We sell cordless floor cleaners to several retail brands and want a round robot vacuum cleaner for flats and small houses. It will run unattended on hard floors and short-pile rugs, among dust, hair and sand.

1. Volume: 60,000 a year.
2. Size: the rigid body at most 360 mm across and 95 mm high, so that it passes under beds. Mass at most 2.5 kg.
3. Dirt: it holds 400 ml, about 0.2 kg, and cleans right up to the wall on at least one side.
4. Travel: at least 0.25 m/s, over rug edges and door strips up to 6 mm high.
5. Power: 14.4 V, like our other cordless goods, 17 W on average, and 1.5 hours on a charge. Recharged within 6 hours.
6. Existing charging equipment: an adapter of 20 V within 5 %, 0.6 A, with a 5.5 x 2.1 mm plug; and a dock that presses two sprung contacts up from the floor, 240 mm apart.
7. It must receive our 38 kHz infrared remote and the dock's beacon from every side.
8. Driving forward, it stops at stairs. It presses on furniture with no more than 5 N.
9. The owner empties it, and clears hair from everything that picks up dirt, without tools.
10. Each brand wants its own colour and lettering on top, decided as late in assembly as possible.
11. Cost: at most €50 ex works, without dock and adapter.
12. We are an appliance maker with our own assembly lines and plastics shop. Within a day's drive we have suppliers for castings, sheet metal, springs, machining, extrusions, rubber, wire forms, circuit boards, motors, textiles, foam, plating and sintered parts.

**Design reasoning**

**Height and power decide the layout**

The two hard numbers are 95 mm of height and 17 W. For 1.5 hours, 17 W is 25.5 Wh. Four 18650 cells in series give 14.4 V x 2 Ah = 28.8 Wh, in a pack 19.5 mm high that fits under the circuit board.

Seventeen watts can't feed a strong blower as well as wheels. Cleaning by suction alone loses on that count. I let two counter-rotating bristle rollers throw the coarse dirt into a bin, and keep a small fan for fine dust. The 52 mm impeller at 12,000 rpm has a tip speed of 33 m/s, which is worth less than 1 kPa. That lifts dust from a slot close to the floor and little else.

For steering I consider a laser scanner. A turret needs about 20 mm above an 83 mm top, which breaks the 95 mm, and costs around €10 of the €50. I use a bumper, infrared eyes and floor sensors instead.

The body is round, with the drive wheels on its width and a caster in front, so it turns on the spot. The front roller lies between the wheels, 2.5 mm behind the axle line, so pitching hardly changes its height. The rear one follows 37 mm behind it. The bin takes the rear and slides out backward. The battery lies ahead of the rollers.

**Wheels that keep their grip**

I take 2.1 kg, or 2.3 kg with a full bin. Each drive wheel then carries up to 10.3 N. To climb a 6 mm strip, a 66 mm wheel needs 10.3 N x 19 mm = 0.20 N m. A larger wheel would climb better, but at 80 mm its arch would reach 84 mm, above the 83 mm top, and the whole body would have to grow.

A 370 brushed motor gives 2 W at 5,400 rpm, or 3.5 mN m. Four spur stages make 62.5:1. At 80 % efficiency that is 0.18 N m continuously, against a rated 0.15. The drive bridge limits the peak to 0.4 N m. At that peak the last gear carries 400 / 12.25 = 33 N, and its teeth see 33 / (3.8 x 0.7 x 0.31) = 40 MPa, which acetal stands for short spells. The speed is 86 rpm, or 0.30 m/s.

Fixed axles would lose the floor whenever a strip lifts the body. So each wheel sits on a trailing arm, 55 mm long, that drops 20 mm. The spring pulls with 4.7 N plus up to 3 N of initial tension. Through a 23.6 mm horn that is 3.3 N at the tyre. Rated torque adds 3 N, still below the 7.5 N of body weight, so the arm stays on its stop in normal running.

The caster needs load too. The centre of mass lies an estimated 21 mm ahead of the axle, which puts 18 % of the weight on the caster. Dirt in the rear bin halves that to 9 %. Without a counterweight it would be about 2 %, and the nose would bob. I add a 187 g steel block beside the caster, sawn from flat bar. Zinc would need a fifth more room and a die.

**Rollers, side brush and air**

One 365 motor drives both rollers; a second motor would cost money and room. Its 6 W at 8,000 rpm is 7.2 mN m. Through 6.4:1 and some gear loss that gives about 39 mN m at the front roller's speed, against an estimated 35 for both on a rug. The rear roller turns slower, at 8.25:1.

Each core is a thick ABS tube, 14 mm outside and 4.2 inside, sawn to length and drilled for 132 stapled tufts. The 4.9 mm wall takes a tuft hole 3.8 mm deep.

The head hangs on a hinge at its rear and floats up by 5 degrees. A guard below holds the rollers' bearing caps. Its latches open when a thumb presses them rearward, which is also how a door strip would push them. So their tabs slope at 40 degrees, and a strip lifts the head instead.

The side brush has its own 370 motor and two stages of 12:62, which give 200 rpm and about 64 mN m for an estimated 40. It sweeps 77 mm round its axis and reaches 16 mm past the bumper's side. With a screw in its hub, the owner would need a driver to clear hair. So the hub snaps over two acetal limbs on the gear's end, below the hexagon that drives it. Bending each limb in by 0.2 mm takes about 8 N; over barbs at 45 degrees, with friction, the hub comes off at about 2 x 8 x 1.7 = 27 N. The barbs cost that gear's mould two slides.

The fan sits in the bin. In the chassis it would need an air seal at every insertion; here two sprung contacts are enough. The price is that the bin can't be rinsed under a tap. The bin's lower room is a tray with a clear floor. It swings down to release fine dust and filter.

**Stopping in time**

At 0.1 m/s the robot, with a full bin, carries 0.5 x 2.3 x 0.1² = 11.5 mJ. Over 3 mm of bumper travel that is 3.8 N on average. At 0.3 m/s it would be 34.5 N. So two eyes in the bumper slow it before contact, and a third follows walls.

Four floor sensors look down through the bevel. The front pair sees an edge 33 mm before the trailing caster reaches it, which leaves 0.11 s at full speed. One small board design serves all seven sensors.

**Materials, boards and leads**

At 60,000 a year nearly every body piece is injection moulded. The chassis and covers are ABS, with 2 mm walls. Polypropylene is cheaper, but shrinks about three times as much over a 314 mm chassis that locates everything. All chassis bays draw downward, so its mould needs no slide. Gear cases are PA6, moulded gears and wheel hubs acetal, clear pieces polycarbonate. The motors' pinions are brass. The gears' pins are headed stainless wire. Pads and contact leaves are stamped bronze, nickel-plated.

Motors, cells, switches, screws and tufts are bought. Leads end in keyed plugs round the main board, with loops at the arms, head and bumper, and spare length for what hangs in the top shell.

**Assembly and service**

Wheel modules, head and bin are built and tested apart. Into the chassis go caster, sensors, counterweight, side drive and wheel modules. The head follows from below, then board and bumper. The bin goes in, the top shell is screwed down, and the brand's faceplate clips over the screws. Covers, battery and side brush come last. The battery unplugs through a 36 x 30 mm hole in its bay.

**Check against the brief**

- Volume: met; the processes suit 60,000 a year.
- Size: met, 322 mm across the bumper and 88 mm high, for 360 and 95. The longer nose called for below stretches its 320 mm from front to back to at most 320 + 18 = 338 mm.
- Mass: to be tested; I estimate 2.1 kg.
- Dirt: not shown yet. Under an 80 mm top the bin would hold an estimated 390 ml, 10 ml too little. The top stands at 83 mm, and beside the fan's motor those 3 mm add 3 mm x 10,400 mm² = 31 ml. That makes 421 ml, only 5 % over the 400 and resting on an estimate. The mouth is open from 11 mm above the deck, so filling one through it must prove the volume before the moulds are released. The open mouth has no flap, so a tilted bin can spill.
- Wall: met on the right side only.
- Speed: met, 0.30 m/s for 0.25.
- Strips of 6 mm: to be tested. The wheel needs a friction coefficient of 0.7. The side brush's hub hangs only 4.5 mm above the floor and must ride over the strip. The head can't rise near its hinge, so there the body lifts and only the springs load the tyres. The push that leaves must still be worked out against the guard's drag; if it falls short, the springs or the guard's ramp must change.
- Average of 17 W and 1.5 hours: the hours are met on paper; the 17 W isn't shown, and pick-up is to be tested. At full speed the motors' planned currents add up to 1.62 A x 12 V = 19.4 W, which gives just under 1.5 hours even without the boards' share; rugs load the rollers harder, level hard floors should take less. So the controller measures what rollers, fan and side brush draw, and slows the first two until the three average 9 W. With 6 W for the wheels and 1.7 W for the boards that is 16.7 W, which the pack feeds for 28.8 / 16.7 = 1.7 hours. Only 0.3 W is left under the 17, and the wheels' 6 W is a plan: it must be measured on rugs, and the 9 W cut by any excess. Rollers and fan then get 7.6 W instead of 12 W, and pick-up at that power needs a test.
- Recharge: to be tested. 2 Ah at 0.5 A is 4 hours, plus the taper.
- Adapter and dock: to be tested. The plug fits, and the pads allow about 12 mm of error sideways. An adapter at its lower limit gives 19 V, only 2.2 V above a full pack, for the diode and the charger, whose drop at 0.5 A has yet to be worked out.
- Infrared from every side: to be tested. A dome stands above the top.
- Stairs: to be tested. Nothing looks down behind, so reversing must stay short.
- Furniture at 5 N: to be tested for what the eyes see; missed for dark or thin legs hit at full speed. The bumper needs 21 mm, less what the wheels brake, for 5 N to take up 0.5 x 2.3 x 0.3² = 104 mJ, and new guides that keep its outer arms clear of the wheel housings. That lengthens the nose by up to 18 mm, so turns beside a wall need a test.
- No tools: met for bin, filter and rollers, and on paper for the side brush, whose hub pulls off by hand at about 27 N. Its grip is to be tested on rugs.
- Brand's top: met; nothing fitted later covers the faceplate, so it can wait to the very end.
- Dust, hair and sand: to be tested. The gears run in closed cases, but the wheels' and rollers' bushes have no seals, so a run in sand must show their wear.
- €50: not costed; the parts must be priced before moulds are ordered. Brushed motors, one roller motor, the shared sensor board and steering without a scanner serve it.

One risk stays on the line: some plugs with equal pin counts fit each other's sockets, so the final test must prove every lead.

The model you get below doesn't yet have the longer bumper travel, which holds up release of the moulds, as do the bin's filling test and the pricing of the parts. The test of pick-up at the lower power holds up the start of sales.

design.py (build123d, millimetres) builds the pieces and their assembly, and ends with product, the parts list, where each made piece names the folder of its shop programs. Its other words: bodies: what moves as one, the first standing still; joins: how the copies of a body hold; joints: a tree, each at 0 in the pose drawn; stops: copies that meet at the end of a range; couples: gears, screws, belts and cables; followers: pushed along until they touch; rolls: how it runs on the floor; springs: their two ends; cables: drawn only; order: each copy with the way it comes from, and how far; show: about six seconds of the product at work; along: threaded on before the wire is fixed; bends: pressed aside as the other moves; limbs: a latch, tab or flap that bends as part of its piece; yearly: how many are made in a year; spec: the ratings, loads, sizes and flows of such a product; drives: what moves each axis; tools: tool points with their payload. Part 1 of 4:

FILE: design.py
"""Round robot vacuum cleaner, 320 x 88. Its front is -y, its left +x; it stands at running height."""

from functools import cache
from itertools import accumulate
from math import acos, asin, atan2, cos, degrees, dist, pi, radians, sin, sqrt, tan

from build123d import *


# Mouldings and screws
WALL, THIN, DRAFT, STEEP = 2, 1.5, 0.5, 1  # walls; draft of deep and of low walls
LEAD_IN, GAP, LAND = 0.3, 0.3, 2.8
GRIP, PIN_GRIP, SHAFT_GRIP = 0.07, 0.04, 0.02  # interference: bushes in plastics, knurled pins in plastics, the motors' knurled shafts
BOSS_D, PILOT, CLEAR = 5.6, 2.05, 3  # for 2.6 thread-forming screws
SMALL_BOSS_D, SMALL_PILOT, SMALL_CLEAR = 4.6, 1.7, 2.5  # for 2.2 thread-forming screws
GEAR_PIN, PIVOT_PIN, PIN_PLAY = 2, 3, 0.06
GEAR_PIN_L, CASE_PIN_L, ARM_PIVOT_L, HEAD_PIN_LS = 12, 13, 8, (14, 22)
COLLAR_D, COLLAR_Z, JOURNAL_PLAY = 3, (1.25, 1.6), 0.2  # on the gears' pins; round moulded shafts

# Body
BODY_R, UNDER = 157, 10
SEAM, DECK, TOP = 50, 81, 83  # heights of the chassis rim, top shell and faceplate
CREASE_Y, CREASE_R, BEVEL = 3.5, 137.5, 24  # the flat underside ends in a cone
NOSE_R, NOSE_BEVEL = 158, 58  # a steeper band along the front
BAY_X, BAY_FRONT, BAY_ROOF, ROOF_END = 102.3, -30.3, 65, 60
WING_Y, WING_ANGLE = 104.3, 30  # where the bin's bay opens out
WELL = (105, 140.1, -32.3, 43)
DOOR = (-69, 69, -78.3, -32.5)
DOOR_TABS, DOOR_TAB_W, DOOR_TAB_Y = (-24, 24), 11.6, -84
DOOR_SCREWS, DOOR_EAR_W, DOOR_EAR_Y = [(-45, -31), (45, -31)], 19.4, -21.4
COVER_SCREW, COVER_SEAT, COVER_RECESS = (122, -79), 20, (-129.5, -119, -69.5, -58)
PACK, PACK_Y, PACK_ROOF = (135, 38, 19.5), -55.5, 33  # four 18650 cells, two by two, in their sleeve
PACK_BAY_X, PACK_PLAY = 68.3, 1.4
PACK_HOLE, HEAD_HOLE = (30, 66, -74.8, -45), (-40, -14)  # room for two fingers at the battery's plug, and for its lead; lead hole
WEIGHT, WEIGHT_AT, WEIGHT_SEAT, WEIGHT_PITCH, WEIGHT_HOLE = (50, 25, 20), (81, -92.5), 19, 30, 6.2  # keeps the caster down when the bin is full
SHELL_SCREWS = [(x, y) for x, y in ((88, -18), (88, 52), (30, 52)) for x in (-x, x)]
SHELL_POSTS, SHELL_SEAT, POST_SEAT = [(-35, -116), (35, -116)], 74, 34
SPRUE = (0, 10)
SHELL_FRONT_R, FACEPLATE_R, SHOULDER = 146, 134, 5
CLIP_X, CLIP_Y, CLIP_W, CLIP_CATCH = 122, 45, 6, 74
SPEAKER, SPEAKER_D = (88, -84), 28
BUTTON_XS, BUTTON_Y, BUTTON_D, BUTTON_TRAVEL, BUTTON_PLAY = (-30, 0, 30), -60, 20, 0.3, 0.5
PORT_ANGLE, PORT_R, PORT_W, PORT_SILL = 29, 148, 42, 25
ROCKER_AT, JACK_AT, PORT_Z = -7.5, 12, 37.5
CLIFF_ANGLES, CLIFF_R, CLIFF_SIZE, CLIFF_EYES = (-82, -15.7, 15.7, 82), 151.2, (26.5, 7.6), (-1.5, 8)
CLIFF_SEAT, CLIFF_TOP, CLIFF_EAR = 25, 27, (16.2, 1)
STRIP_T, STRIP_BEND = 0.3, 0.9  # contact strip and its inside radius
PAD_X, PAD_Y = (105.6, 133), (62, 73)
BLADE_W, BLADE_L, BLADE_SLOT, BLADE_GRIP, TERMINAL_L = 2.8, 9.5, (3.4, 1.4), 6.5, 13  # blades for 2.8 push-on terminals

# Boards
BOARD_T, SMALL_BOARD_T = 1.6, 1
MAIN_Y, MAIN_Z, KEYS_Z = -70, 46, 68.4
MAIN_OUTLINE = [(-68, -35), (-68, -82), (-41, -82), (-41, -108), (41, -108), (41, -82), (68, -82), (68, -35)]
MAIN_SCREWS = [(-62, -41), (62, -41), (-12, -101), (12, -101)]
MAIN_RESTS = [(-46, -69), (54, -76.7), (-12, -47), (12, -47)]
KEYS_SIZE, KEYS_SCREWS, KEYS_SOCKET = (84, 26), [(x, y) for x in (-15, 15) for y in (-8.5, 8.5)], (0, -9)
ENCODER_W, ENCODER_END, ENCODER_SOCKET = 25, -21, -16.5
CLIFF_SOCKET = -8
PH_PITCH, XH_PITCH, POWER_SOCKETS = 2, 2.5, ("battery", "switch", "fan", "rollers", "side brush")  # JST PH; JST XH for all that have the battery on a pin
SMALL_SOCKETS = ("receiver",)  # JST ZH, so that its plug fits no eye's socket
SOCKETS = {  # on the main board: x, y, turn, ways; the charging leads take the middle two of four ways, so that they fit no other socket
    "battery": (48, -66, 90, 3), "switch": (47, -40, 0, 2), "jack": (36, -39.5, 0, 4), "speaker": (25, -39.5, 0, 2),
    "keys": (0, -39.5, 180, 7), "pads": (-22, -39.5, 0, 4), "fan": (-34, -40, 0, 2), "rollers": (-46, -40, 0, 2),
    "left wheel": (63.5, -54, 90, 5), "right wheel": (-63.5, -54, 90, 5), "side brush": (-63, -68, 90, 2),
    "left side cliff": (60, -78, 0, 3), "right side cliff": (-60, -78, 0, 3), "left drop": (48, -78, 0, 2), "right drop": (-48, -78, 0, 2),
    "left bump": (36.5, -88, 90, 2), "right bump": (-36.5, -88, 90, 2), "left cliff": (36.5, -100, 90, 3), "right cliff": (-36.5, -100, 90, 3),
    "receiver": (0, -103.5, 0, 3), "left eye": (23, -103.5, 0, 3), "right eye": (-23, -103.5, 0, 3), "wall eye": (-23, -96, 0, 3),
}

# Bumper
BUMPER_R, BUMPER_LOW, BUMPER_WRAP, BUMPER_TRAVEL, BUMPER_YAW = 162.5, 22, 164, 3, 0.7
BUMPER_TIP, FLANGE_R = (159.9, -5), 149.5
GUIDES = [(-COVER_SCREW[0], COVER_SCREW[1]), (0, -137), COVER_SCREW]
GUIDE_Z, GUIDE_T, GUIDE_W, POST_D, SPIGOT_D, WASHER_T = 42, 2.4, 14.4, 8, 5, 0.8
GUIDE_RIB_T, GUIDE_RIB_H = 1.6, (12, 2)  # at the bumper and at the post
DOME_Y, DOME_D, DOME_TOP, MIRROR_R, RECEIVER_Z = -150, 14, 88, 4.5, 76
EYES = {"left eye": (20, 0), "right eye": (-20, 0), "wall eye": (-60, -90)}  # bearings from the front: of each eye and of its window's sides
EYE_Z, EYE_L = 62, 8
LEVER, LEVER_Z, LEVER_T, LEVER_W, LEVER_NOSE_X, LEVER_TAIL = (76, -126), 37, 3, 6, 100, 31
LEVER_POST, LEVER_SWITCH_X = (LEVER[0] - LEVER_TAIL, -97), 57
SWITCH, SWITCH_PEGS, SWITCH_PEG_Y = (12.8, 6.5, 5.8), 6.5, 4.6  # subminiature microswitch
PLUNGER_X, SWITCH_TRAVEL, OVERTRAVEL = 3.4, 1.5, 0.7  # it switches half way along the travel; the overtravel is kept in hand
SWITCH_HOLE, SWITCH_PILOT = 2.2, 1.55

# Motors and gears
MOTOR_370 = dict(d=24.4, length=30.8, boss=6.4, shaft=2, screw=3, pitch=17)
MOTOR_365 = dict(d=27.7, length=32.6, boss=8, shaft=2.3, screw=2.5, pitch=16)
MOTOR_FAN = MOTOR_365 | dict(length=25)
TERMINAL_R, TAG_HOLE = 9, 2.2
PRESSURE_ANGLE, SHIFT, BACKLASH, FACE, END_PLAY = 20, 0.3, 0.1, 3.8, 0.2
WHEEL_TRAIN = [(0.5, 12, 30), (0.5, 14, 36), (0.6, 12, 40), (0.7, 12, 35)]  # module, pinion, wheel: 62.5 to 1
SIDE_STAGE = (0.5, 12, 62)  # twice: 26.7 to 1
ROLLER_MODULE, ROLLER_PINION, ROLLER_WHEEL, ROLLER_SMALL, IDLER, FRONT_TEETH, REAR_TEETH = 0.6, 12, 44, 16, 40, 28, 36
PINION_Z, PINION_L = 1.8, 4.1  # from the motor's face
OUTPUT_D, HEXAGON, STUB_D, SIDE_STUB, BUSH_L = 6, 5, 4, 3.2, 5

# Drive wheels
WHEEL_X, WHEEL_Y, WHEEL_D, WHEEL_W, RIM_D = 118, 7.5, 66, 17, 56
BLOCKS, BLOCK_GAP, TREAD = 16, 4.6, 1.8
WHEEL_Z = WHEEL_D / 2
ARM_X, ARM_HALF, PIVOT_Z, DROP = 127.2, 6.1, 37, 20
ARM_PINS = list(accumulate(m * (a + b) / 2 for m, a, b in WHEEL_TRAIN))
ARM_L = ARM_PINS[-1]
ARM_LOBES = [(0, 14.2), (ARM_PINS[1], 12), (ARM_PINS[2], 14.6), (ARM_L, 15)]
ARM_EARS, ARM_NOSE_SCREW, ARM_SCREW_Z = [(35.5, -16.7), (35.5, 16.7)], (-9.6, 0), 9.9
ARM_TILT = degrees(asin((PIVOT_Z - WHEEL_Z) / ARM_L))
ARM_SWING = degrees(asin((PIVOT_Z - WHEEL_Z + DROP) / ARM_L)) - ARM_TILT
PIVOT_Y = WHEEL_Y - ARM_L * cos(radians(ARM_TILT))
SLEEVE_R, SLEEVE_L, HORN_L, HORN_W, HORN_T, HORN_LEAN = 13.9, 22, 24, 8, 4.2, 10
HORN_TIP = (PIVOT_Y - HORN_L * sin(radians(HORN_LEAN)), PIVOT_Z + HORN_L * cos(radians(HORN_LEAN)))
HOUSING, HOUSING_FOOT, HOUSING_TOP, HOUSING_WALL, HOUSING_EAR = (105.3, 141.9, -64.3, 44.8), 26, 56, 1.8, 3.4
HOOD_X = ARM_X + 3.4  # the arch clears the tyre with the arm and the wheel at the end of their play
HOUSING_SCREWS, SPRING_POST, SPRING_PEG = [(111, 49), (133, 49), (145.4, -41)], (137.2, 24.6), 4.4
DROP_SWITCH = (127, PIVOT_Y + HORN_L * sin(radians(ARM_SWING - HORN_LEAN)) + HORN_W / 2 + OVERTRAVEL)  # pressed at the end of the drop
LIP, LIP_W = 1.1, 1.6  # keeps the spring's hook on its peg

# Caster
CASTER_Y, CASTER_WELL_D, CASTER_SWIVEL, TRAIL = -119, 51, 9, 10
CASTER_D, CASTER_W, FORK_R, FORK_Z, AXLE_L = 26, 17, 22, 30, 26
CASTER_CEILING, CASTER_SOCKET, STEM_D, STEM_Z, AXLE_NECK = 37, 49, 4, (28.5, 52), 2.45

# Side brush
BRUSH, BRUSH_ANGLE, DISH_R, DISH_TOP, NOSE_D = (-100.5, -91), -47, 31, 15.5, 28.6
HUB_D, HUB_Z, HUB_SEAT = 26, (4.5, 14.5), 7.3
SNAP_ROOT, SNAP_D, SNAP_HOLE, SNAP_CATCH, SNAP_SLOT = 10.1, 4.6, 4, 0.2, 2  # the limbs that hold the hub
FINGER_R, FINGER_Z, FINGER_SLOPE, FINGER_D, SWEEP_R = (11, 41), 8.5, 8, 5.4, 77
TUFT_D, TUFT_ROOT, TUFT_W = 3, 8, 11.5
SIDE_TURN, SIDE_Z, SIDE_EARS = -12, (21, 31), [(9.25, -20), (48, 13)]
SIDE_STEP = SIDE_STAGE[0] * (SIDE_STAGE[1] + SIDE_STAGE[2]) / 2

# Brush head; pairs are (y, z)
HEAD_X, HEAD_FRONT, HEAD_PIVOT, HEAD_FLOAT, HEAD_BACK = (-86, 101.4), -29.7, (67.5, 8.5), 5, 69.7
HEAD_DROP, EAR_ROOF = 1.5, 14.4  # the head rests on its bristles, and can sink this far before it lies on the door's ears
SPOUT_Y, SPOUT_LIP, CREST, ROOF_KNEE, ROOF_SLOPE = 81.5, 38.2, 41, (40, 44.6), 14.5  # the spout reaches into the bin
END_WALL_X, HANGER_X, HANGER_W, SHELF_Z, SHELF_T = 89.5, 96, 8, 24, 3
GUARD_Z, GUARD_FRONT, GUARD_BACK, GUARD_SWING, OPENING = (3, 5), -9, 74.5, 100, (-74, 83, -2.4, 67)
GUARD_EARS, LATCH_XS, LATCH_W, LATCH_Y, LATCH_CATCH = (-80.2, 87.2), (-73.6, 68.3), 8, -20.5, 17
GUARD_RECESS = (-20, 29)
LATCH_ARCH, LATCH_R, LATCH_T, LATCH_SWING, BARB, CATCH_T = (-15.6, 24.5), 3.4, 2, 6, 0.7, 1.8
TAB_Y, LATCH_RIBS = LATCH_Y - 1.1, (5, 6.5)  # front of the thumb's tab; the ribs' sides, from the latch's middle
TAB_Z, SKID_ANGLE = 12.4, 40  # tabs and ribs slope, so that a sill which passes under the chassis lifts the head
FRONT_ROLLER, REAR_ROLLER = (10, 16), (47, 20)
BITE = 0.25  # of squeegee and bristles into the floor; the head's weight presses the front roller up to 1.5 deeper and the rear one 0.5
TUBE_D, TUBE_X, BRISTLE_X, ROWS, TUFTS, TWIST = 14, (-74, 82), (-73, 81), 4, 33, 2.4  # twist in degrees a mm
TUBE_BORE, TUFT_HOLE, TUFT_DEPTH, TUFT_TIP, DRIVE_HUB, DRIVE_END = 4.2, 2, 3.8, 4.4, 6.8, 12
SQUARE, CAP_D, BEARING_W, BEARING_L, SHAFT_L, SHAFT_SEAT = 6, 18, 10, 8.4, 170, 6
CASE_W, CASE_COVER_Z, ROLLER_GEAR_Z = 15.5, 11.5, (6.5, 11)
CASE_OUTLINE = [(-7, 5.1), (49, 5.1), (61.5, 13), (61.5, 30), (50, 57.4), (-28.5, 57.4), (-28.5, 28), (-24, 14.5)]
CASE_SCREWS = [(28, 11), (-5.5, 13.5), (-20.5, 27), (0, 51), (24, 51.8), (53.2, 35.5)]
CASE_FIXINGS = [(25, 32), (47, 37)]

# Bin
BIN_X, BIN_FRONT, BIN_DECK, BIN_RIM, BIN_FLOOR_R = 101.3, 78, 24, 71, 154.5
BIN_TOP, MOUTH_X, SILL, LINTEL = BIN_RIM + WALL, (HEAD_X[0] - 1.2, END_WALL_X + WALL + 1.2), 37, 58.4
RAIL_X, RAIL_Y, RAIL_Z, RAIL_NOSE, FLARE = (102.4, 104.3), (46, 101), (34, 42), 5, 2.4  # at the height where a hand pushes
BULKHEAD_Y, KEEP_PITCH, BIN_TRAVEL = 44, 6, 85
TRAY_PIVOT, TRAY_SWING, TRAY_PIN_L, KNUCKLE_R, KNUCKLE_X, TRAY_BACK = (153.6, 21.2), 80, 24, 2.6, 5, 148.7
TONGUE_Y, TONGUE_W, TONGUE_T, TONGUE_TOP, TONGUE_SWING, KEEPER_Z = 73.6, 14, 1.4, 34, 5, (26, 29)  # the tray's latch
RISERS, RISER_D, RISER_TOP = [(-72, 122), (72, 122)], 9, 62
FLOOR_SCREWS, FLOOR_SEAT = [(-94.5, 99), (94.5, 99), (-50.5, 140), (50.5, 140)], 18
SQUEEGEE_X, SQUEEGEE_BACK, SQUEEGEE_TOP, SLOT_PITCH = 95, 90, 14, 7
SQUEEGEE_PEGS, SQUEEZE = [(-96.8, 86), (96.8, 86)], 0.3  # nip on soft pieces
SLOT_Y, WIPER_GAP, WIPER_ROOT, WIPER_T = 83.5, 2.8, 7, (0.9, 0.7)  # the squeegee's lips: between them, height of their roots, thickness at root and tip
SPINE_Y, SPINE_T, SPINE_H = 79.3, 1.9, 3  # the tray's spine in the squeegee's groove
FILTER_HALF = [(38.5, 96.5), (54, 125.5), (42, 128.5), (37, 135), (19, 139)]
PLEATS, PLEAT_Z, FRAME_TOP, FRAME_WALL = 8, (14.4, 21.5), 22.7, 1.5
BAND_W, BAND_H, BAND_Z, BAND_NIP = 2.6, 4, 19.6, 0.7  # the foam round the filter
FAN_Y, FAN_D, FAN_EYE, FAN_VANES, VANE_GROOVE, FAN_Z, FAN_PLATE_Z = 123, 52, 26, 7, 0.4, (27, 34.8), 37.5
SCROLL, SCROLL_R, VENTS = (4, 121), 34, 8
TOWER_Y, TOWER_R = 120, 18.9  # round the fan's motor
FAN_SCREWS, LID_SCREWS, LID_SEAT = [(-25.5, 146), (33, 145)], [(-88, 112), (88, 112)], 48
RELEASE_Y, RELEASE_SIZE, RELEASE_TRAVEL, TOOTH_X, TOOTH_BACK = 146, (20, 10), 3, 16, 149
CONTACT_X, CONTACT_W, CONTACT_Y, LEAF_SCREW_Y, LEAF_Z = 9.5, 6, (95, 107), 82, 76

CUT, KEEP = Mode.SUBTRACT, Mode.INTERSECT


# ---------------------------------------------------------------- sketches and features


def polar(r, angle, about=(0, 0)):
    return about[0] + r * cos(radians(angle)), about[1] + r * sin(radians(angle))


def bearing(a, b):
    return degrees(atan2(b[1] - a[1], b[0] - a[0]))


def meet(a, from_a, b, from_b):
    """The point at these distances from a and b, on the left of the line from a to b."""
    return polar(from_a, bearing(a, b) + degrees(acos((from_a**2 + dist(a, b) ** 2 - from_b**2) / (2 * from_a * dist(a, b)))), a)


def pair(x, y):
    return [(-x, y), (x, y)]


def rect(x0, x1, y0, y1, r=0):
    with BuildSketch() as sketch:
        with Locations(((x0 + x1) / 2, (y0 + y1) / 2)):
            Rectangle(abs(x1 - x0), abs(y1 - y0))
        if r:
            fillet(sketch.vertices(), r)
    return sketch.sketch


def pads(points, w, h, r=0):
    return Sketch() + [rect(x - w / 2, x + w / 2, y - h / 2, y + h / 2, r) for x, y in points]


def discs(points, d):
    with BuildSketch() as sketch:
        with Locations(*points):
            Circle(d / 2)
    return sketch.sketch


def disc(d, x=0, y=0):
    return discs([(x, y)], d)


def poly(points, r=0):
    if sum(a[0] * b[1] - a[1] * b[0] for a, b in zip(points, [*points[1:], points[0]])) < 0:
        points = points[::-1]
    with BuildSketch() as sketch:
        Polygon(*points, align=None)
        if r:
            fillet(sketch.vertices(), r)
    return sketch.sketch


def bar(a, b, w):
    """A slot of this width, with its round ends about a and b."""
    with BuildSketch() as sketch:
        with Locations(((a[0] + b[0]) / 2, (a[1] + b[1]) / 2)):
            SlotCenterToCenter(dist(a, b), w, rotation=bearing(a, b))
    return sketch.sketch


def hexagon(across):
    return poly([polar(across / sqrt(3), 60 * k) for k in range(6)])


def flip(sketch):
    """The sketch on the other side of x = 0."""
    return Sketch([face if face.normal_at().Z > 0 else -face for face in sketch.mirror(Plane.YZ).faces()])


def both(sketch):
    return sketch + flip(sketch)


def around(sketch, count, first=0):
    return Sketch() + [Rot(0, 0, first + 360 * k / count) * sketch for k in range(count)]


def grown(sketch, by):
    return Sketch([Face(face.outer_wire().offset_2d(by, kind=Kind.INTERSECTION)) for face in sketch.faces()])


def prism(sketch, z0, z1, slope=DRAFT, plane=Plane.XY):
    """The sketch extruded from z0 to z1, and narrowing toward z1 by the draft."""
    solids = []
    for face in sketch.faces():
        solid = Solid.extrude(Pos(0, 0, z0) * face, (0, 0, z1 - z0))
        if slope:
            sides = [side for side in solid.faces() if abs(side.center().Z - (z0 + z1) / 2) < abs(z1 - z0) / 4]
            solid = solid.draft(sides, Plane((0, 0, z0), z_dir=(0, 0, z1 - z0)), slope)
        solids.append(plane.location * solid)
    return Part(solids)


def pull(sketch, z0, z1, mode=Mode.ADD, slope=DRAFT, plane=Plane.XY):
    """Feature: a drafted extrusion."""
    add(prism(sketch, z0, z1, slope, plane), mode=mode)


def straight(sketch, z0, z1, mode=Mode.ADD, plane=Plane.XY):
    """Feature: an extrusion without draft, for seats, teeth and low walls."""
    extrude((plane.offset(z0).location * sketch).faces(), amount=abs(z1 - z0), dir=plane.z_dir * (1 if z1 > z0 else -1), mode=mode)


def turned(profile, x=0, y=0):
    """A profile of (radius, z), as points or a sketch, revolved about the upright through x, y."""
    section = poly(profile) if isinstance(profile, list) else profile
    return Pos(x, y) * Solid.revolve((Plane.XZ.location * section).face(), 360, Axis.Z)


def holes(points, d, mouth, end, plane=Plane.XY):
    """Feature: cored holes with a lead-in at the mouth; deep ones taper."""
    way, depth = (1 if end > mouth else -1), abs(end - mouth)
    tip = d / 2 - (depth * tan(radians(DRAFT)) if depth > 9 else 0)
    profile = [(0, mouth), (d / 2 + LEAD_IN, mouth), (d / 2, mouth + way * LEAD_IN), (tip, end), (0, end)]
    add([plane.location * turned(profile, x, y) for x, y in points], mode=CUT)


def seats(points, d, mouth, end):
    """Feature: bores with a lead-in, that narrow by the draft to a straight land at their end."""
    way = 1 if end > mouth else -1
    wide = d / 2 + (abs(end - mouth) - LAND) * tan(radians(STEEP))
    profile = [(0, mouth), (wide + LEAD_IN, mouth), (wide, mouth + way * LEAD_IN), (d / 2, end - way * LAND), (d / 2, end), (0, end)]
    add([turned(profile, x, y) for x, y in points], mode=CUT)


def wells(points, seat, top):
    """Feature: screw wells that hang from a deck down to the seat."""
    pull(discs(points, 9.2), top - 1, seat)
    pull(discs(points, 6.2), top, seat + THIN, CUT)
    holes(points, CLEAR, seat + THIN, seat)


def pin_seats(points, under=0):
    """Feature: holes for the gears' pins. Each pin stops on its collar, which lies between the floor and the gear."""
    straight(discs(points, GEAR_PIN - PIN_GRIP), under, under + THIN, CUT)
    straight(discs(points, COLLAR_D + 0.1), under + COLLAR_Z[0], under + THIN, CUT)


def bent_strip(points, t=STRIP_T):
    """The section of a strip whose middle runs through these points."""
    with BuildSketch() as section:
        with BuildLine() as middle:
            FilletPolyline(*points, radius=STRIP_BEND + t / 2)
        trace(middle.line, t)
    return section.sketch


def teeth(module, count, shift=0):
    """An involute gear's outline, with a tooth on +x."""
    angle, pitch = radians(PRESSURE_ANGLE), module * count / 2
    base, tip, root = pitch * cos(angle), pitch + module * (1 + shift), pitch - module * (1.25 - shift)
    start = base if base > root + 0.05 else root

    def flank(r, side, k):
        roll = acos(min(base / r, 1))
        half = (pi / 2 + 2 * shift * tan(angle) - BACKLASH) / count + tan(angle) - angle - tan(roll) + roll
        return polar(r, 360 * k / count + side * degrees(half))

    edges = []
    for k in range(count):
        for side in (-1, 1):
            edges.append(Edge.make_three_point_arc(*(flank(r, side, k) for r in (start, (start + tip) / 2, tip))))
            if start > root:
                edges.append(Edge.make_line(flank(root, side, k), flank(start, side, k)))
        edges += [Edge.make_line(flank(tip, -1, k), flank(tip, 1, k)), Edge.make_line(flank(root, 1, k), flank(root, -1, k + 1))]
    return Sketch([Face(Wire(edges))])


def meshed(a, teeth_a, turn_a, b, teeth_b):
    """The turn at which the gear at b meshes with the one at a."""
    return bearing(a, b) + 180 + 180 / teeth_b - (turn_a - bearing(a, b)) * teeth_a / teeth_b


# ---------------------------------------------------------------- chassis and its covers


def bevel_z(r):
    return UNDER + max(r - CREASE_R, 0) * tan(radians(BEVEL))


@cache
def belly(t=0):
    """All that lies more than t above the underside: the flat, the bevel and the side brush's dish."""
    crease = (CREASE_R - t * tan(radians(BEVEL / 2)), UNDER + t)
    nose_r = NOSE_R - t * sin(radians((BEVEL + NOSE_BEVEL) / 2))
    nose = (nose_r, crease[1] + (nose_r - crease[0]) * tan(radians(BEVEL)))
    edge = polar(24, NOSE_BEVEL, nose)
    hull = turned([(0, UNDER + t), crease, nose, edge, (edge[0], TOP), (0, TOP)], 0, CREASE_Y)
    dish = turned([(0, UNDER - 2 + t), (DISH_R + 6, UNDER - 2 + t), (NOSE_D / 2, DISH_TOP + t), (0, DISH_TOP + t)], *BRUSH)
    return hull - dish


def skin(sketch, low, high):
    """The layer of the underside between these two depths, inside the sketch."""
    return (prism(sketch, 0, 40, 0) & belly(low)) - belly(high)


def bay_outline(by=0, front=BAY_FRONT):
    """The room for the head and the bin, open to the rear."""
    corner = (BAY_X + by, WING_Y - by * tan(radians(45 - WING_ANGLE / 2)))
    wing = polar(24, WING_ANGLE, corner)
    half = [(corner[0], front - by), corner, wing, (wing[0], 170)]
    return poly(half + [(-x, y) for x, y in half[::-1]])


def door_outline(by=0):
    x0, x1, y0, y1 = DOOR
    return rect(x0 - by, x1 + by, y0 - by, y1 + by) + [
        *(rect(x - DOOR_TAB_W / 2 - by, x + DOOR_TAB_W / 2 + by, DOOR_TAB_Y - by, y0 + 2, 0.8) for x in DOOR_TABS),
        *(rect(x - DOOR_EAR_W / 2 - by, x + DOOR_EAR_W / 2 + by, y1 - 9, DOOR_EAR_Y + by, 4) for x, _ in DOOR_SCREWS),
    ]


def cover_outline(by=0):
    """The left wheel cover, without its ear."""
    x0, x1, y0, y1 = DOOR[1] + 2.8 - by, 140.7 + by, -74 - by, DOOR[3] + by
    with BuildSketch() as sketch:
        with BuildLine():
            side = Polyline((COVER_SCREW[0] + 2, y0), (x0, y0), (x0, y1), (x1, y1), (x1, -51))
            TangentArc(side @ 1, side @ 0, tangent=(0, -1))
        make_face()
    return Sketch([face if face.normal_at().Z > 0 else -face for face in sketch.faces()])


def cover_plan(by=0):
    ear = bar(COVER_SCREW, (COVER_SCREW[0], -66), 9.6 + 2 * by)
    return cover_outline(by) + [ear, rect(101 - by, 109 + by, -40, BAY_FRONT + by)]


def cliff_place(angle):
    return Pos(0, CREASE_Y) * Rot(0, 0, angle) * Pos(0, -CLIFF_R)


def cliff_windows(by=0):
    return Sketch() + [cliff_place(a) * pads([(0, 0)], CLIFF_SIZE[0] + 2 * by, CLIFF_SIZE[1] + 2 * by) for a in CLIFF_ANGLES]


def cliff_screws():
    return [tuple((cliff_place(angle) * Pos(*CLIFF_EAR)).position)[:2] for angle in CLIFF_ANGLES]


def at_port(r0, r1, across0, across1):
    return Rot(0, 0, PORT_ANGLE) * rect(r0, r1, across0, across1)


def wheel_wells():
    return both(cover_outline(-2) + rect(WELL[0], WELL[1], -50, WELL[3]))


def rim_notches():
    """The rim's notches for the bumper's arms and tips, the levers and the port panel, each with its floor."""
    arms = Sketch() + [rect(x - GUIDE_W / 2 - 1, x + GUIDE_W / 2 + 1, -170, y - POST_D / 2) for x, y in GUIDES]
    notches = [(arms, GUIDE_Z - GAP), (both(rect(82, 107, -150, -108)), LEVER_Z - 1), (at_port(PORT_R + 3, 170, 2.1 - PORT_W / 2, PORT_W / 2 - 2.1), PORT_SILL)]
    tips = both(rect(0, 170, -15, -1.2)) - disc(2 * (BODY_R - 2.8))
    return [(notch - disc(2 * (BODY_R - 4.5)), z) for notch, z in notches] + [(tips, BUMPER_LOW - 0.4)]


def side_place():
    return Pos(*BRUSH) * Rot(0, 0, SIDE_TURN)


def side_ears():
    return [tuple((side_place() * Pos(*ear)).position)[:2] for ear in SIDE_EARS]


def shelves():
    return both(rect(HANGER_X - HANGER_W / 2 - 0.2, BAY_X + 1, HEAD_PIVOT[0] - 4.2, HEAD_PIVOT[0] + 6.5))


def rail_ways():
    """What is left open above the bay's walls, on which the bin's rails slide; a ramp leads onto each."""
    x0, x1, low = BAY_X - 1.3, RAIL_X[1] + FLARE + WALL + 0.4, RAIL_Z[0]
    ramp = poly([(WING_Y - 4, low), (WING_Y + 1, low - FLARE), (WING_Y + 8, low - FLARE), (WING_Y + 8, low)])
    return prism(both(rect(x0, x1, RAIL_Y[0], WING_Y + 8)), low, TOP, -DRAFT) + [prism(ramp, side * x0, side * x1, 0, Plane.YZ) for side in (-1, 1)]


def weight_posts():
    return [(WEIGHT_AT[0] + x, y) for x, y in pair(WEIGHT_PITCH / 2, WEIGHT_AT[1])]


def switch_pegs(x, y, way):
    """The peg and the screw of a microswitch whose front lies at y and whose back is toward way."""
    return [(x + side * SWITCH_PEGS / 2, y + way * SWITCH_PEG_Y) for side in (-1, 1)]


BUMP_SWITCH_Y = LEVER[1] + LEVER_W / 2 + OVERTRAVEL
BUMP_SWITCH_Z = LEVER_Z + (LEVER_T - SWITCH[2]) / 2


def make_chassis():
    foot, floor = UNDER - 1, UNDER + WALL
    caster, pack_top = (0, CASTER_Y), PACK_ROOF + WALL
    levers, covers = pair(*LEVER), pair(*COVER_SCREW)
    housings = [p for screw in HOUSING_SCREWS for p in pair(*screw)]
    pegs, switch_screws = (pair(*point) for point in switch_pegs(LEVER_SWITCH_X, BUMP_SWITCH_Y, 1))
    inside = disc(2 * BODY_R - 2.4)
    with BuildPart() as chassis:
        # Rim and floor, with ledges behind the door and the wheel covers
        pull(disc(2 * BODY_R), SEAM, foot)
        pull(disc(2 * (BODY_R - WALL)), SEAM, foot, CUT)
        add(prism(inside, foot, 40, 0) - belly(WALL))
        ledges = rect(DOOR[0] - 2.4, DOOR[1] + 2.4, DOOR[2] - 2.4, DOOR[3]) + both(cover_plan(2.2) & rect(0, 150, -90, BAY_FRONT - 1))
        add(prism(ledges, foot, 40, 0) - belly(2 * WALL))
        # Bays and wells
        pull(bay_outline(WALL) & inside, foot, SEAM)
        pull(rect(-BAY_X - WALL, BAY_X + WALL, BAY_FRONT - WALL, ROOF_END), foot, BAY_ROOF + WALL)
        pull(rect(-PACK_BAY_X - WALL, PACK_BAY_X + WALL, DOOR[2] - 0.2, BAY_FRONT - 1), foot, pack_top)
        pull(disc(CASTER_WELL_D + 2 * WALL, *caster), foot, CASTER_CEILING + WALL)
        pull(both(rect(BAY_X + 1, WELL[1] + WALL, WELL[2] + 1, WELL[3] + WALL)), foot, HOUSING_FOOT)
        pull((cliff_windows(1.8) + discs(cliff_screws(), BOSS_D)) & inside, foot, CLIFF_SEAT)
        cheeks = [at_port(PORT_R - 3.8, BODY_R - 3.2, side * (PORT_W / 2 - 1.9), side * (PORT_W / 2 + 1.8)) for side in (-1, 1)]
        pull(Sketch() + cheeks, foot, SEAM)
        pull(at_port(PORT_R - WALL, PORT_R, -PORT_W / 2, PORT_W / 2), foot, PORT_SILL)
        # Ribs, bosses and posts
        ribs = pads([(0, -89)], 110, 1.2) + both(rect(34, 35.2, -135, -89) + rect(26, 100, -107.6, -106.4) + rect(103.5, 143, 55.4, 56.6)) - disc(2 * DISH_R, *BRUSH)
        pull(ribs, foot, floor + 6)
        pull(pads(weight_posts(), 1.4, WEIGHT[1] - 4), foot, WEIGHT_SEAT)
        pull(discs(weight_posts(), BOSS_D + 0.4), foot, WEIGHT_SEAT + WEIGHT[2] - 0.1)
        pull(discs(housings, BOSS_D), foot, HOUSING_FOOT)
        pull(discs(side_ears(), BOSS_D), foot, SIDE_Z[1] - WALL)
        pull(discs(SHELL_POSTS, BOSS_D + 0.4), foot, POST_SEAT)
        pull(discs(SHELL_SCREWS, BOSS_D) + disc(4, *SPRUE), BAY_ROOF + 1, SHELL_SEAT)
        pull(discs(MAIN_SCREWS, BOSS_D) + discs(MAIN_RESTS, 3), PACK_ROOF + 1, MAIN_Z)
        pull(disc(POST_D, *caster), CASTER_CEILING + 1, CASTER_SOCKET)
        pull(discs(covers, 12.4), foot, COVER_SEAT + WALL)
        pull(discs(GUIDES, POST_D), COVER_SEAT + 1, GUIDE_Z)
        straight(discs(GUIDES, SPIGOT_D), GUIDE_Z, GUIDE_Z + GUIDE_T + GAP)
        pull(discs(levers, POST_D), foot, LEVER_Z)
        straight(discs(levers, SPIGOT_D), LEVER_Z, LEVER_Z + LEVER_T + END_PLAY)
        pull(discs(pegs, 4) + discs(switch_screws, SMALL_BOSS_D), foot, BUMP_SWITCH_Z)
        straight(discs(pegs, SWITCH_HOLE - 0.1), BUMP_SWITCH_Z, BUMP_SWITCH_Z + LAND)
        pull(discs(pair(*LEVER_POST), 3.6), foot, LEVER_Z + 5)
        add(belly(), mode=KEEP)
        # Openings from below
        ribs, cradle = discs(DOOR_SCREWS, 5.2), pads(pair(35, PACK_Y), 1.4, 60) - pads([(0, PACK_Y)], PACK[0], PACK[1] + PACK_PLAY)
        pull(bay_outline() - ribs, foot, BAY_ROOF, CUT)
        pull(rect(-PACK_BAY_X, PACK_BAY_X, DOOR[2] + 1.8, BAY_FRONT - WALL) - ribs - cradle, foot, PACK_ROOF, CUT)
        straight(door_outline(GAP), foot, floor, CUT)
        straight(discs(DOOR_SCREWS, 8.2), floor, floor + 1.6, CUT)
        straight(pads([(x, DOOR_TAB_Y + 1.4) for x in DOOR_TABS], DOOR_TAB_W + 2 * GAP, 8.2), floor, floor + 3, CUT)
        add(prism(both(cover_plan(GAP)), foot, 40, 0) - belly(WALL), mode=CUT)
        pull(discs(covers, 9), foot, COVER_SEAT, CUT)
        pull(wheel_wells(), foot, HOUSING_FOOT + 1, CUT)
        pull(disc(CASTER_WELL_D, *caster), foot, CASTER_CEILING, CUT)
        add(turned([(0, foot), (CASTER_WELL_D / 2 + 2.2, foot), (CASTER_WELL_D / 2 - 1, floor + 0.2), (0, floor + 0.2)], *caster), mode=CUT)
        straight(disc(NOSE_D + 0.4, *BRUSH), foot, SIDE_Z[0], CUT)
        straight(pads(pair(PAD_TAB_X + 0.3, sum(PAD_Y) / 2), *BLADE_SLOT[::-1]), foot, floor + 1, CUT)
        seam = both(bar((122.5, PAD_Y[1] + 1), (122.5, 91), 0.8) + bar((122.5, 91), (109.5, 106.5), 0.8))
        add(prism(seam, foot, 40, 0) - belly(0.5), mode=CUT)
        # Shelves for the head's hangers
        straight(shelves(), SHELF_Z, SHELF_Z + SHELF_T)
        pull(shelves() & both(rect(BAY_X - 0.8, BAY_X + 1, 0, 100)), SHELF_Z + SHELF_T, RAIL_Z[0])
        # Openings from above
        add(rail_ways(), mode=CUT)
        add(prism(cliff_windows(0.22), SEAM, foot), mode=CUT)
        pull(at_port(PORT_R - WALL - 0.35, PORT_R + 0.35, -PORT_W / 2 - 0.35, PORT_W / 2 + 0.35), SEAM, PORT_SILL, CUT)
        for notch, z in rim_notches():
            pull(notch, SEAM, z, CUT)
        straight(rect(*PACK_HOLE, 2), PACK_ROOF, pack_top, CUT)
        straight(disc(8, *HEAD_HOLE), BAY_ROOF, BAY_ROOF + WALL, CUT)
        # Holes
        holes([caster], STEM_D + 0.35, CASTER_CEILING, CASTER_SOCKET)
        holes(pair(HANGER_X, HEAD_PIVOT[0]), CLEAR, SHELF_Z + SHELF_T, SHELF_Z)
        holes(DOOR_SCREWS, PILOT, floor + 1.6, PACK_ROOF)
        holes(covers, PILOT, COVER_SEAT, COVER_SEAT + 8.5)
        holes(GUIDES[::2], PILOT, GUIDE_Z + GUIDE_T + GAP, COVER_SEAT + 10)
        holes(GUIDES[1:2], PILOT, GUIDE_Z + GUIDE_T + GAP, CASTER_CEILING - 1)
        holes(levers, PILOT, LEVER_Z + LEVER_T + END_PLAY, 21)
        holes(housings[:4], PILOT, HOUSING_FOOT, floor + 1.5)
        holes(housings[4:], PILOT, HOUSING_FOOT, 18.5)
        holes(cliff_screws(), PILOT, CLIFF_SEAT, 18.4)
        holes(side_ears(), PILOT, SIDE_Z[1] - WALL, 19.5)
        holes(switch_screws, SWITCH_PILOT, BUMP_SWITCH_Z, BUMP_SWITCH_Z - 6)
        holes(weight_posts(), PILOT, WEIGHT_SEAT + WEIGHT[2] - 0.1, WEIGHT_SEAT)
        holes(SHELL_POSTS, PILOT, POST_SEAT, floor + 1)
        holes(SHELL_SCREWS, PILOT, SHELL_SEAT, BAY_ROOF + 1.4)
        holes(MAIN_SCREWS, PILOT, MAIN_Z, CASTER_CEILING + 1.4)
    return chassis.part


def make_counterweight():
    length, width, height = WEIGHT
    with BuildPart() as weight:
        straight(pads([(0, 0)], length, width) - discs(pair(WEIGHT_PITCH / 2, 0), WEIGHT_HOLE), 0, height)
    return weight.part


def wheel_cover(side):
    hand = (lambda sketch: sketch) if side > 0 else flip
    screw, wall_x = [(side * COVER_SCREW[0], COVER_SCREW[1])], (HOUSING[0], HOUSING[0] + HOUSING_WALL)
    with BuildPart() as cover:
        add(prism(hand(cover_plan()), UNDER - 1, 40, 0) - belly(WALL))
        pull(discs(screw, 8.4), UNDER - 1, COVER_SEAT)
        # Dust wall and the saddle under the motor's sleeve
        pull(hand(rect(*wall_x, HOUSING[2], -36) + rect(wall_x[0], 128, HOUSING[2], HOUSING[2] + HOUSING_WALL)), UNDER, HOUSING_FOOT - END_PLAY)
        straight(disc(2 * SLEEVE_R, PIVOT_Y, PIVOT_Z), side * (wall_x[0] - 1), side * (wall_x[1] + 1), CUT, Plane.YZ)
        add(belly(), mode=KEEP)
        if side < 0:
            add(skin(rect(*COVER_RECESS, 1), -1, 0.2), mode=CUT)
        pull(discs(screw, 5.6), UNDER, COVER_SEAT - WALL, CUT)
        holes(screw, CLEAR, COVER_SEAT - WALL, COVER_SEAT)
    return cover.part


def make_left_cover():
    return wheel_cover(1)


def make_right_cover():
    return wheel_cover(-1)


def make_battery_door():
    top = UNDER + WALL
    with BuildPart() as door:
        straight(door_outline(), UNDER, top)
        straight(pads([(x, DOOR_TAB_Y) for x in DOOR_TABS], DOOR_TAB_W - 2, 3.6), top, top + THIN)  # tongues
        straight(discs(DOOR_SCREWS, 7.6), top, top + 1.6)
        straight(discs(DOOR_SCREWS, 5.6), UNDER, top + 0.2, CUT)
        holes(DOOR_SCREWS, CLEAR, top + 0.2, top + 1.6)
    return door.part


def shoulder_section(r, low, inner):
    """A wall of radius r that rises from low and turns in to a deck that ends at the inner radius."""
    top = r - (DECK - low) * tan(radians(DRAFT))
    with BuildSketch() as section:
        Polygon((r, low), (top, DECK), (inner, DECK), (inner, DECK - WALL), (top - WALL, DECK - WALL), (r - WALL, low), align=None)
        outer, within = (section.vertices().sort_by_distance((top - t, DECK - t))[0] for t in (0, WALL))
        fillet(outer, SHOULDER)
        fillet(section.vertices().sort_by_distance(within)[0], SHOULDER - WALL)
    return (Plane.XZ.location * section.sketch).face()


def grille():
    return discs([SPEAKER] + [polar(r, 60 * k + r * 7.5, SPEAKER) for r in (4, 8) for k in range(6)], 2)


def release_notch():
    return prism(rect(-13, 13, RELEASE_Y - 8, 175), DECK, BIN_TOP)


def bin_doorway():
    return prism(bay_outline(0.4, BIN_FRONT) - disc(2 * (BODY_R - 6)), SEAM, BIN_TOP + 0.5)


def make_top_shell():
    ceiling, skirt = DECK - WALL, 71
    buttons, clips = [(x, BUTTON_Y) for x in BUTTON_XS], [(x, y) for x in (-1, 1) for y in (-CLIP_Y, CLIP_Y)]
    keys, leaves = [(x, y + BUTTON_Y) for x, y in KEYS_SCREWS], pair(CONTACT_X, LEAF_SCREW_Y)
    front = disc(2 * SHELL_FRONT_R) & rect(-170, 170, -170, 1) - bar((0, DOME_Y), (0, DOME_Y + BUMPER_TRAVEL), DOME_D + 6)
    with BuildPart() as shell:
        # Rear half, with a full skirt; the front half is set back behind the bumper's flange
        revolve(shoulder_section(BODY_R, SEAM, 0), Axis.Z, 180)
        straight(front, ceiling, DECK)
        pull((disc(2 * SHELL_FRONT_R - 0.4) - disc(2 * SHELL_FRONT_R - 3.6)) & both(rect(12, 170, -170, 1)), ceiling, skirt)
        add(prism(both(rect(SHELL_FRONT_R - 2, BODY_R, 0, WALL)), ceiling + 1, SEAM) & turned([(0, SEAM), (BODY_R - 1, SEAM), (BODY_R - 1.2, DECK - 4), (BODY_R - 4, DECK - 1), (0, DECK - 1)]))
        # The bin's bay: a bulkhead and two skirts shut it off from the boards, and ribs on the skirts hold the bin's rails down
        wings = (bay_outline(WALL + 0.2) - bay_outline(0, 0)) & both(rect(RAIL_X[1] + FLARE + 0.3, 130, WING_Y - 2.2, 170))
        pull(wings & disc(2 * BODY_R - 2.6), ceiling - 1.5, SEAM)
        straight(wings & disc(2 * BODY_R - 5.4), ceiling - 1.5, ceiling + 0.5)
        inner = [(RAIL_X[1] + 0.1, BULKHEAD_Y + 1), (RAIL_X[1] + 0.1, WING_Y - 6), (RAIL_X[1] + FLARE + 0.1, WING_Y + 4)]
        pull(both(poly(inner + [(x + WALL + 0.1, y) for x, y in inner[::-1]])) - bay_outline(0.2), ceiling, RAIL_Z[0] - FLARE + 0.4)
        keeps = [p for y in range(RAIL_Y[0] + RAIL_NOSE + 1, RAIL_Y[1], KEEP_PITCH) for p in pair(BAY_X + 1.4, y)]
        pull(pads(keeps, 3.6, 1.6), ceiling, RAIL_Z[1] + GAP)
        pull(rect(-inner[0][0] - WALL, inner[0][0] + WALL, BULKHEAD_Y, BULKHEAD_Y + 1.6), ceiling, BAY_ROOF + WALL + 0.1)
        pull(pads(pair(CONTACT_X, BULKHEAD_Y), 1.5, 6), BAY_ROOF, BAY_ROOF + 6.5, CUT)  # for the fan's leads
        # Notch and catches for the bin's release
        add(bin_doorway(), mode=CUT)
        pull(pads(pair(TOOTH_X, TOOTH_BACK + 1.6), 6, 2.8), ceiling + 0.5, BIN_TOP + 0.5)
        add(release_notch(), mode=CUT)
        pull(at_port(PORT_R - WALL, PORT_R, 2 - PORT_W / 2, PORT_W / 2 - 2), ceiling, SEAM)
        # Stiffening ribs
        ribs = pads([(0, -104), (0, -36), (0, 4), (0, 34)], 284, 1.2) + pads(pair(56, 0), 1.2, 240) + pads(pair(112, 0), 1.2, 170)
        straight(ribs & disc(2 * SHELL_FRONT_R - 10), ceiling, ceiling - 3)
        # Screws, keys, speaker, clips and contacts
        wells(SHELL_SCREWS, SHELL_SEAT, DECK)
        wells(SHELL_POSTS, POST_SEAT, DECK)
        pull(discs(keys, BOSS_D), ceiling, KEYS_Z + BOARD_T)
        holes(keys, PILOT, KEYS_Z + BOARD_T, ceiling - 0.5)
        straight(discs(buttons, BUTTON_D + 0.5), ceiling, DECK, CUT)
        pull(disc(SPEAKER_D + 2.6, *SPEAKER) - disc(SPEAKER_D + 0.1, *SPEAKER), ceiling, ceiling - 4)
        straight(grille(), ceiling, DECK, CUT)
        pull(pads([(side * (CLIP_X + 2.1), y) for side, y in clips], 1.6, CLIP_W + 1), ceiling, CLIP_CATCH)
        straight(pads([(side * (CLIP_X + 0.1), y) for side, y in clips], 2.4, CLIP_W + 1), ceiling, DECK, CUT)
        straight(discs(leaves, SMALL_BOSS_D + 0.6), ceiling, LEAF_Z)
        pull(pads([(x + side * (CONTACT_W / 2 + 0.8), y) for x, y in leaves for side in (-1, 1)], 1.3, 5), ceiling, LEAF_Z - 1)  # keep the leaves straight
        holes(leaves, SMALL_PILOT, LEAF_Z, DECK)
    return shell.part


def make_faceplate():
    # The barb has a ramp each way, so that the plate can be prised off
    clip = poly([(CLIP_X - 0.1, DECK), (CLIP_X + 0.05, CLIP_CATCH - 2.4), (CLIP_X + 0.9, CLIP_CATCH - 2.4), (CLIP_X + 1.8, CLIP_CATCH - 0.7),
                 (CLIP_X + 1.8, CLIP_CATCH - 0.4), (CLIP_X + 1.15, CLIP_CATCH + 0.05), (CLIP_X + 1.15, DECK)])
    with BuildPart() as plate:
        pull(disc(2 * FACEPLATE_R), DECK, TOP, slope=2)
        fillet(plate.edges().group_by(Axis.Z)[-1], 1)
        for y in (-CLIP_Y, CLIP_Y):
            add(prism(both(clip), -y - CLIP_W, -y + CLIP_W, 0, Plane.XZ) & prism(rect(-130, 130, y - CLIP_W / 2, y + CLIP_W / 2), DECK, 60))
        straight(discs([(x, BUTTON_Y) for x in BUTTON_XS], BUTTON_D + 0.5) + grille(), DECK, TOP, CUT)
    return plate.part


KEY_TOP = KEYS_Z + BOARD_T + 5


def make_button():
    flange = DECK - WALL - BUTTON_PLAY
    with BuildPart() as button:
        straight(disc(BUTTON_D + 3), flange - 1.2, flange)
        pull(disc(BUTTON_D), flange, TOP + 0.6)
        fillet(button.edges().group_by(Axis.Z)[-1], 1)
        pull(disc(BUTTON_D - 3), flange - 1.2, TOP - 1, CUT)
        pull(disc(3), TOP - 1, KEY_TOP)
    return button.part


def make_port_panel():
    with BuildPart() as panel:
        straight(pads([(0, 0)], PORT_W, SEAM - PORT_SILL, 0.5), -WALL, 0)
        straight(pads([(ROCKER_AT, 0)], 19.2, 12.9) + disc(8.2, JACK_AT), -WALL, 0, CUT)  # KCD1 rocker switch, M8 socket
    return panel.part

def make_cliff_housing():
    (length, width), slope = CLIFF_SIZE, tan(radians(BEVEL))
    face = lambda t: poly([(y, bevel_z(CLIFF_R) + 0.15 + t - y * slope) for y in (-9, 9)] + [(9, 0), (-9, 0)])
    with BuildPart() as housing:
        pull(pads([(0, 0)], length - 0.1, width - 0.1), CLIFF_TOP, UNDER)
        straight(face(0), -20, 20, CUT, Plane.YZ)
        straight(rect(-10, 10, width / 2 - 1, width / 2 + 1.5), CLIFF_SEAT, CLIFF_TOP)  # stop
        straight(bar((length / 2 + 1.5, CLIFF_EAR[1]), CLIFF_EAR, 5.4) - disc(CLEAR, *CLIFF_EAR), CLIFF_SEAT, CLIFF_TOP)  # ear
        baffle = sum(CLIFF_EYES) / 2
        rooms = rect(1.2 - length / 2, baffle - 0.6, 1.1 - width / 2, width / 2 - 1.1) + rect(baffle + 0.6, length / 2 - 1.2, 1.1 - width / 2, width / 2 - 1.1)
        add(prism(rooms, CLIFF_TOP, UNDER) - prism(face(THIN), -20, 20, 0, Plane.YZ), mode=CUT)
        straight(discs([(x, 0) for x in CLIFF_EYES], 5), UNDER, CLIFF_SEAT, CUT)
        straight(bar((2.6 - length / 2, 0), (CLIFF_EYES[0] - 4, 0), 0.6), UNDER, bevel_z(CLIFF_R) + 0.6, CUT)
    return housing.part


PAD_BEARING = degrees(asin((sum(PAD_Y) / 2 - CREASE_Y) / CREASE_R))
PAD_CREASE_R, PAD_TAB_X = CREASE_R + 0.1, PAD_X[0] + 0.25


def pad_outline():
    return poly([(PAD_X[0] + 1.4, PAD_Y[0] + 1.5), (PAD_X[1], PAD_Y[0] - 0.6), (PAD_X[1], PAD_Y[1] - 2.2), (122, PAD_Y[1]), (PAD_X[0] + 1.4, PAD_Y[1])], 1.8)


def make_left_charging_pad():
    """A charging pad: it lies across the crease, and its blade reaches up through the floor."""
    z, y = UNDER - STRIP_T / 2, sum(PAD_Y) / 2
    crease = (PAD_CREASE_R, z)
    radial = Plane((0, CREASE_Y, 0), x_dir=(*polar(1, PAD_BEARING), 0), z_dir=(*polar(1, PAD_BEARING - 90), 0))
    with BuildPart() as pad:
        straight(bent_strip([(100, z), crease, polar(25, BEVEL, crease)]), -25, 25, plane=radial)
        straight(pad_outline(), 0, 30, KEEP)
        straight(bent_strip([(PAD_X[0] + 4, z), (PAD_TAB_X, z), (PAD_TAB_X, z + BLADE_L)]), -y - BLADE_W / 2, -y + BLADE_W / 2, plane=Plane.XZ)
    return pad.part


def make_right_charging_pad():
    with BuildPart() as pad:
        add(make_left_charging_pad().mirror(Plane.YZ))
    return pad.part


def make_label(outline):
    with BuildPart() as label:
        add(skin(outline, -0.1, 0))
    return label.part


def make_battery_pad():  # 2 mm foam, squeezed
    with BuildPart() as pad:
        straight(pads([(0, 0)], 110, 22, 2), 0, 2)
    return pad.part


# ---------------------------------------------------------------- bumper


def guide_arms(by=0):
    return Sketch() + [bar((x, -175), (x, y + 1), GUIDE_W + 2 * by) for x, y in GUIDES]


def bumper_ends():
    return prism(rect(-180, 180, BUMPER_TIP[1] - 0.6, 30), DECK, BUMPER_LOW)


def wrapped(section):
    """An upright section swept round the front; its ends turn in toward the body."""
    end = BUMPER_WRAP / 2 - 90
    tail = Solid.extrude(Rot(0, 0, end) * section, Vector(*BUMPER_TIP) - Vector(*polar(BUMPER_R, end)))
    return Solid.revolve(Rot(0, 0, end - BUMPER_WRAP) * section, BUMPER_WRAP, Axis.Z) + [tail, tail.mirror(Plane.YZ)] - bumper_ends()


EYE_R = BUMPER_R - (EYE_Z - BUMPER_LOW) * tan(radians(DRAFT))
INWARD = Plane((0, 0, 0), x_dir=(1, 0, 0), z_dir=(0, 1, 0)).location


def eye_place(angle):
    """On the bumper's face, with z inward."""
    return Rot(0, 0, angle) * Pos(0, -EYE_R, EYE_Z) * INWARD


def eye_window(angle, way, reach=10):
    slant, (length, width) = radians(angle - way), CLIFF_SIZE
    middle = (eye_place(angle) * Pos(0, 0, THIN)).position
    return Pos(middle) * Rot(0, 0, way) * INWARD * prism(pads([(0, 0)], length * cos(slant) + WALL * abs(sin(slant)), width - 0.1), -reach, 10, 0)


def make_bumper():
    with BuildPart() as bumper:
        add(wrapped(shoulder_section(BUMPER_R, BUMPER_LOW, FLANGE_R)))
        pull(both(rect(140, SHELL_FRONT_R + 2.4, -14, 0)), DECK - WALL - 0.5, DECK + 1, CUT)  # the flange's ends clear the top shell as it swings
        # Seats of the receiver and the eyes, and three slotted arms with a rib along each side
        add([eye_window(*eye) for eye in EYES.values()], mode=CUT)
        straight(disc(DOME_D + 5, 0, DOME_Y) & disc(2 * (BUMPER_R - SHOULDER - 1)), DECK - WALL, DECK)
        holes([(0, DOME_Y)], DOME_D - 2.9, DECK, DECK - WALL)
        straight(guide_arms() & disc(2 * BUMPER_R - 2.4), GUIDE_Z, GUIDE_Z + GUIDE_T)
        top, (high, low) = GUIDE_Z + GUIDE_T, GUIDE_RIB_H
        for x, y in GUIDES:
            for edge in (x - GUIDE_W / 2, x + GUIDE_W / 2 - GUIDE_RIB_T):
                root = -sqrt((BUMPER_R - 1.4) ** 2 - (edge + GUIDE_RIB_T / 2) ** 2)
                straight(poly([(root, top), (y + 1, top), (y + 1, top + low), (root, top + high)]), edge, edge + GUIDE_RIB_T, plane=Plane.YZ)
            sway = (y - GUIDES[1][1]) * tan(radians(BUMPER_YAW))  # the outer slots are wide, so that a glancing blow swings it about the middle post
            slot = pads([(x, y - BUMPER_TRAVEL / 2)], SPIGOT_D + 0.4 + 2 * sway, SPIGOT_D + BUMPER_TRAVEL, SPIGOT_D / 2 - 0.1)
            straight(slot, GUIDE_Z, GUIDE_Z + GUIDE_T, CUT)
    return bumper.part


def make_receiver_dome():
    with BuildPart() as dome:
        straight(disc(DOME_D - 3), DECK - WALL, DECK)
        pull(disc(DOME_D), DECK, DOME_TOP, slope=4)
        fillet(dome.edges().group_by(Axis.Z)[-1], 1)
        pull(disc(8.1), DECK - WALL, RECEIVER_Z + 6.2, CUT)
        # The polished 45 degree cone mirrors level beams from all round down into the receiver
        add(turned([(0, DOME_TOP - MIRROR_R), (MIRROR_R, DOME_TOP), (0, DOME_TOP)]), mode=CUT)
    return dome.part


def make_eye_housing():  # holds a board like the cliff sensors'
    length, width = CLIFF_SIZE
    baffle = sum(CLIFF_EYES) / 2
    with BuildPart() as housing:
        pull(pads([(0, 0)], length - 0.1, width - 0.1), EYE_L, 0)
        straight(disc(2 * EYE_R, 0, EYE_R), -width, width, KEEP, Plane.XZ)
        pull(pads([(0, 0)], 1.5, width + 2.4), EYE_L, WALL + 0.05)  # stops on the bumper's wall
        pull(pads([(0, 0)], length - 2.4, width - 2.2) - pads([(baffle, 0)], 1.2, width), EYE_L, WALL, CUT)
        straight(discs([(x, 0) for x in CLIFF_EYES], 5), 0, WALL, CUT)
    return housing.part


NOSE_REACH = BUMPER_R - WALL - (LEVER_Z + LEVER_T - BUMPER_LOW) * tan(radians(DRAFT)) - LEVER_W / 2
LEVER_NOSE = (LEVER_NOSE_X - LEVER[0], -sqrt(NOSE_REACH**2 - LEVER_NOSE_X**2) - LEVER[1])


def make_bump_lever():  # turned over, it serves the other side
    with BuildPart() as lever:
        straight(disc(POST_D + 1) + [bar((0, 0), LEVER_NOSE, LEVER_W), bar((0, 0), (-LEVER_TAIL, 0), LEVER_W)], -LEVER_T / 2, LEVER_T / 2)
        straight(disc(SPIGOT_D + 0.25) + disc(2, -LEVER_TAIL), -LEVER_T / 2, LEVER_T / 2, CUT)
    return lever.part


# ---------------------------------------------------------------- gears, pins and bushes


def motor_pinion(module, count, shaft):
    with BuildPart() as pinion:
        straight(teeth(module, count, SHIFT), 0, PINION_L)
        straight(disc(shaft), 0, PINION_L, CUT)
    return pinion.part


def make_pinion():
    return motor_pinion(*WHEEL_TRAIN[0][:2], MOTOR_370["shaft"])


def make_roller_pinion():
    return motor_pinion(ROLLER_MODULE, ROLLER_PINION, MOTOR_365["shaft"])


def gear_wheel(module, count, shift, z0, z1, hub):
    """Feature: a toothed rim, on a web with three spokes if there is room for one."""
    straight(teeth(module, count, shift), z0, z1)
    rim = module * (count - 7.5)
    if rim > hub + 4:
        web = disc(rim) - disc(hub) - around(rect(0, rim, -0.6, 0.6), 3)
        for face, way in ((z0, 1), (z1, -1)):
            straight(web, face, face + way * (z1 - z0 - 1.6) / 2, CUT)


def compound_gear(wheel, pinion, length, shift=SHIFT):
    """A wheel and a pinion, each as (module, teeth), that run together on a pin."""
    with BuildPart() as gear:
        gear_wheel(*wheel, -SHIFT, END_PLAY, END_PLAY + FACE, pinion[0] * (pinion[1] + 3) + 0.4)
        straight(teeth(*pinion, shift), END_PLAY + FACE, length)
        straight(disc(4), 0, END_PLAY)
        straight(disc(GEAR_PIN + 0.12), 0, length, CUT)
    return gear.part


ARM_GEAR_L = 2 * (ARM_HALF - THIN - END_PLAY)


def arm_gear(stage):
    (module, _, wheel), pinion = WHEEL_TRAIN[stage], WHEEL_TRAIN[stage + 1][:2]
    return compound_gear((module, wheel), pinion, ARM_GEAR_L)


def make_first_gear():
    return arm_gear(0)


def make_second_gear():
    return arm_gear(1)


def make_third_gear():
    return arm_gear(2)


def make_side_gear():
    return compound_gear(SIDE_STAGE[::2], SIDE_STAGE[:2], SIDE_Z[1] - SIDE_Z[0] - THIN - 2 * END_PLAY)


def make_reducer_gear():
    return compound_gear((ROLLER_MODULE, ROLLER_WHEEL), (ROLLER_MODULE, ROLLER_SMALL), CASE_COVER_Z - THIN - 2 * END_PLAY, 0)


def make_pin(d, length):
    """An axle from wire; where it is pressed into plastic it has a straight knurl."""
    with BuildPart() as pin:
        straight(disc(d), 0, length)
        chamfer(pin.edges().filter_by(GeomType.CIRCLE), d / 10)
    return pin.part


def collared_pin(length):
    with BuildPart() as pin:
        add(make_pin(GEAR_PIN, length))
        straight(disc(COLLAR_D), *COLLAR_Z)
    return pin.part


def make_gear_pin():
    return collared_pin(GEAR_PIN_L)


def make_case_pin():
    return collared_pin(CASE_PIN_L)


def make_tray_pin():
    return make_pin(GEAR_PIN, TRAY_PIN_L)


def make_arm_pivot():
    return make_pin(PIVOT_PIN, ARM_PIVOT_L)
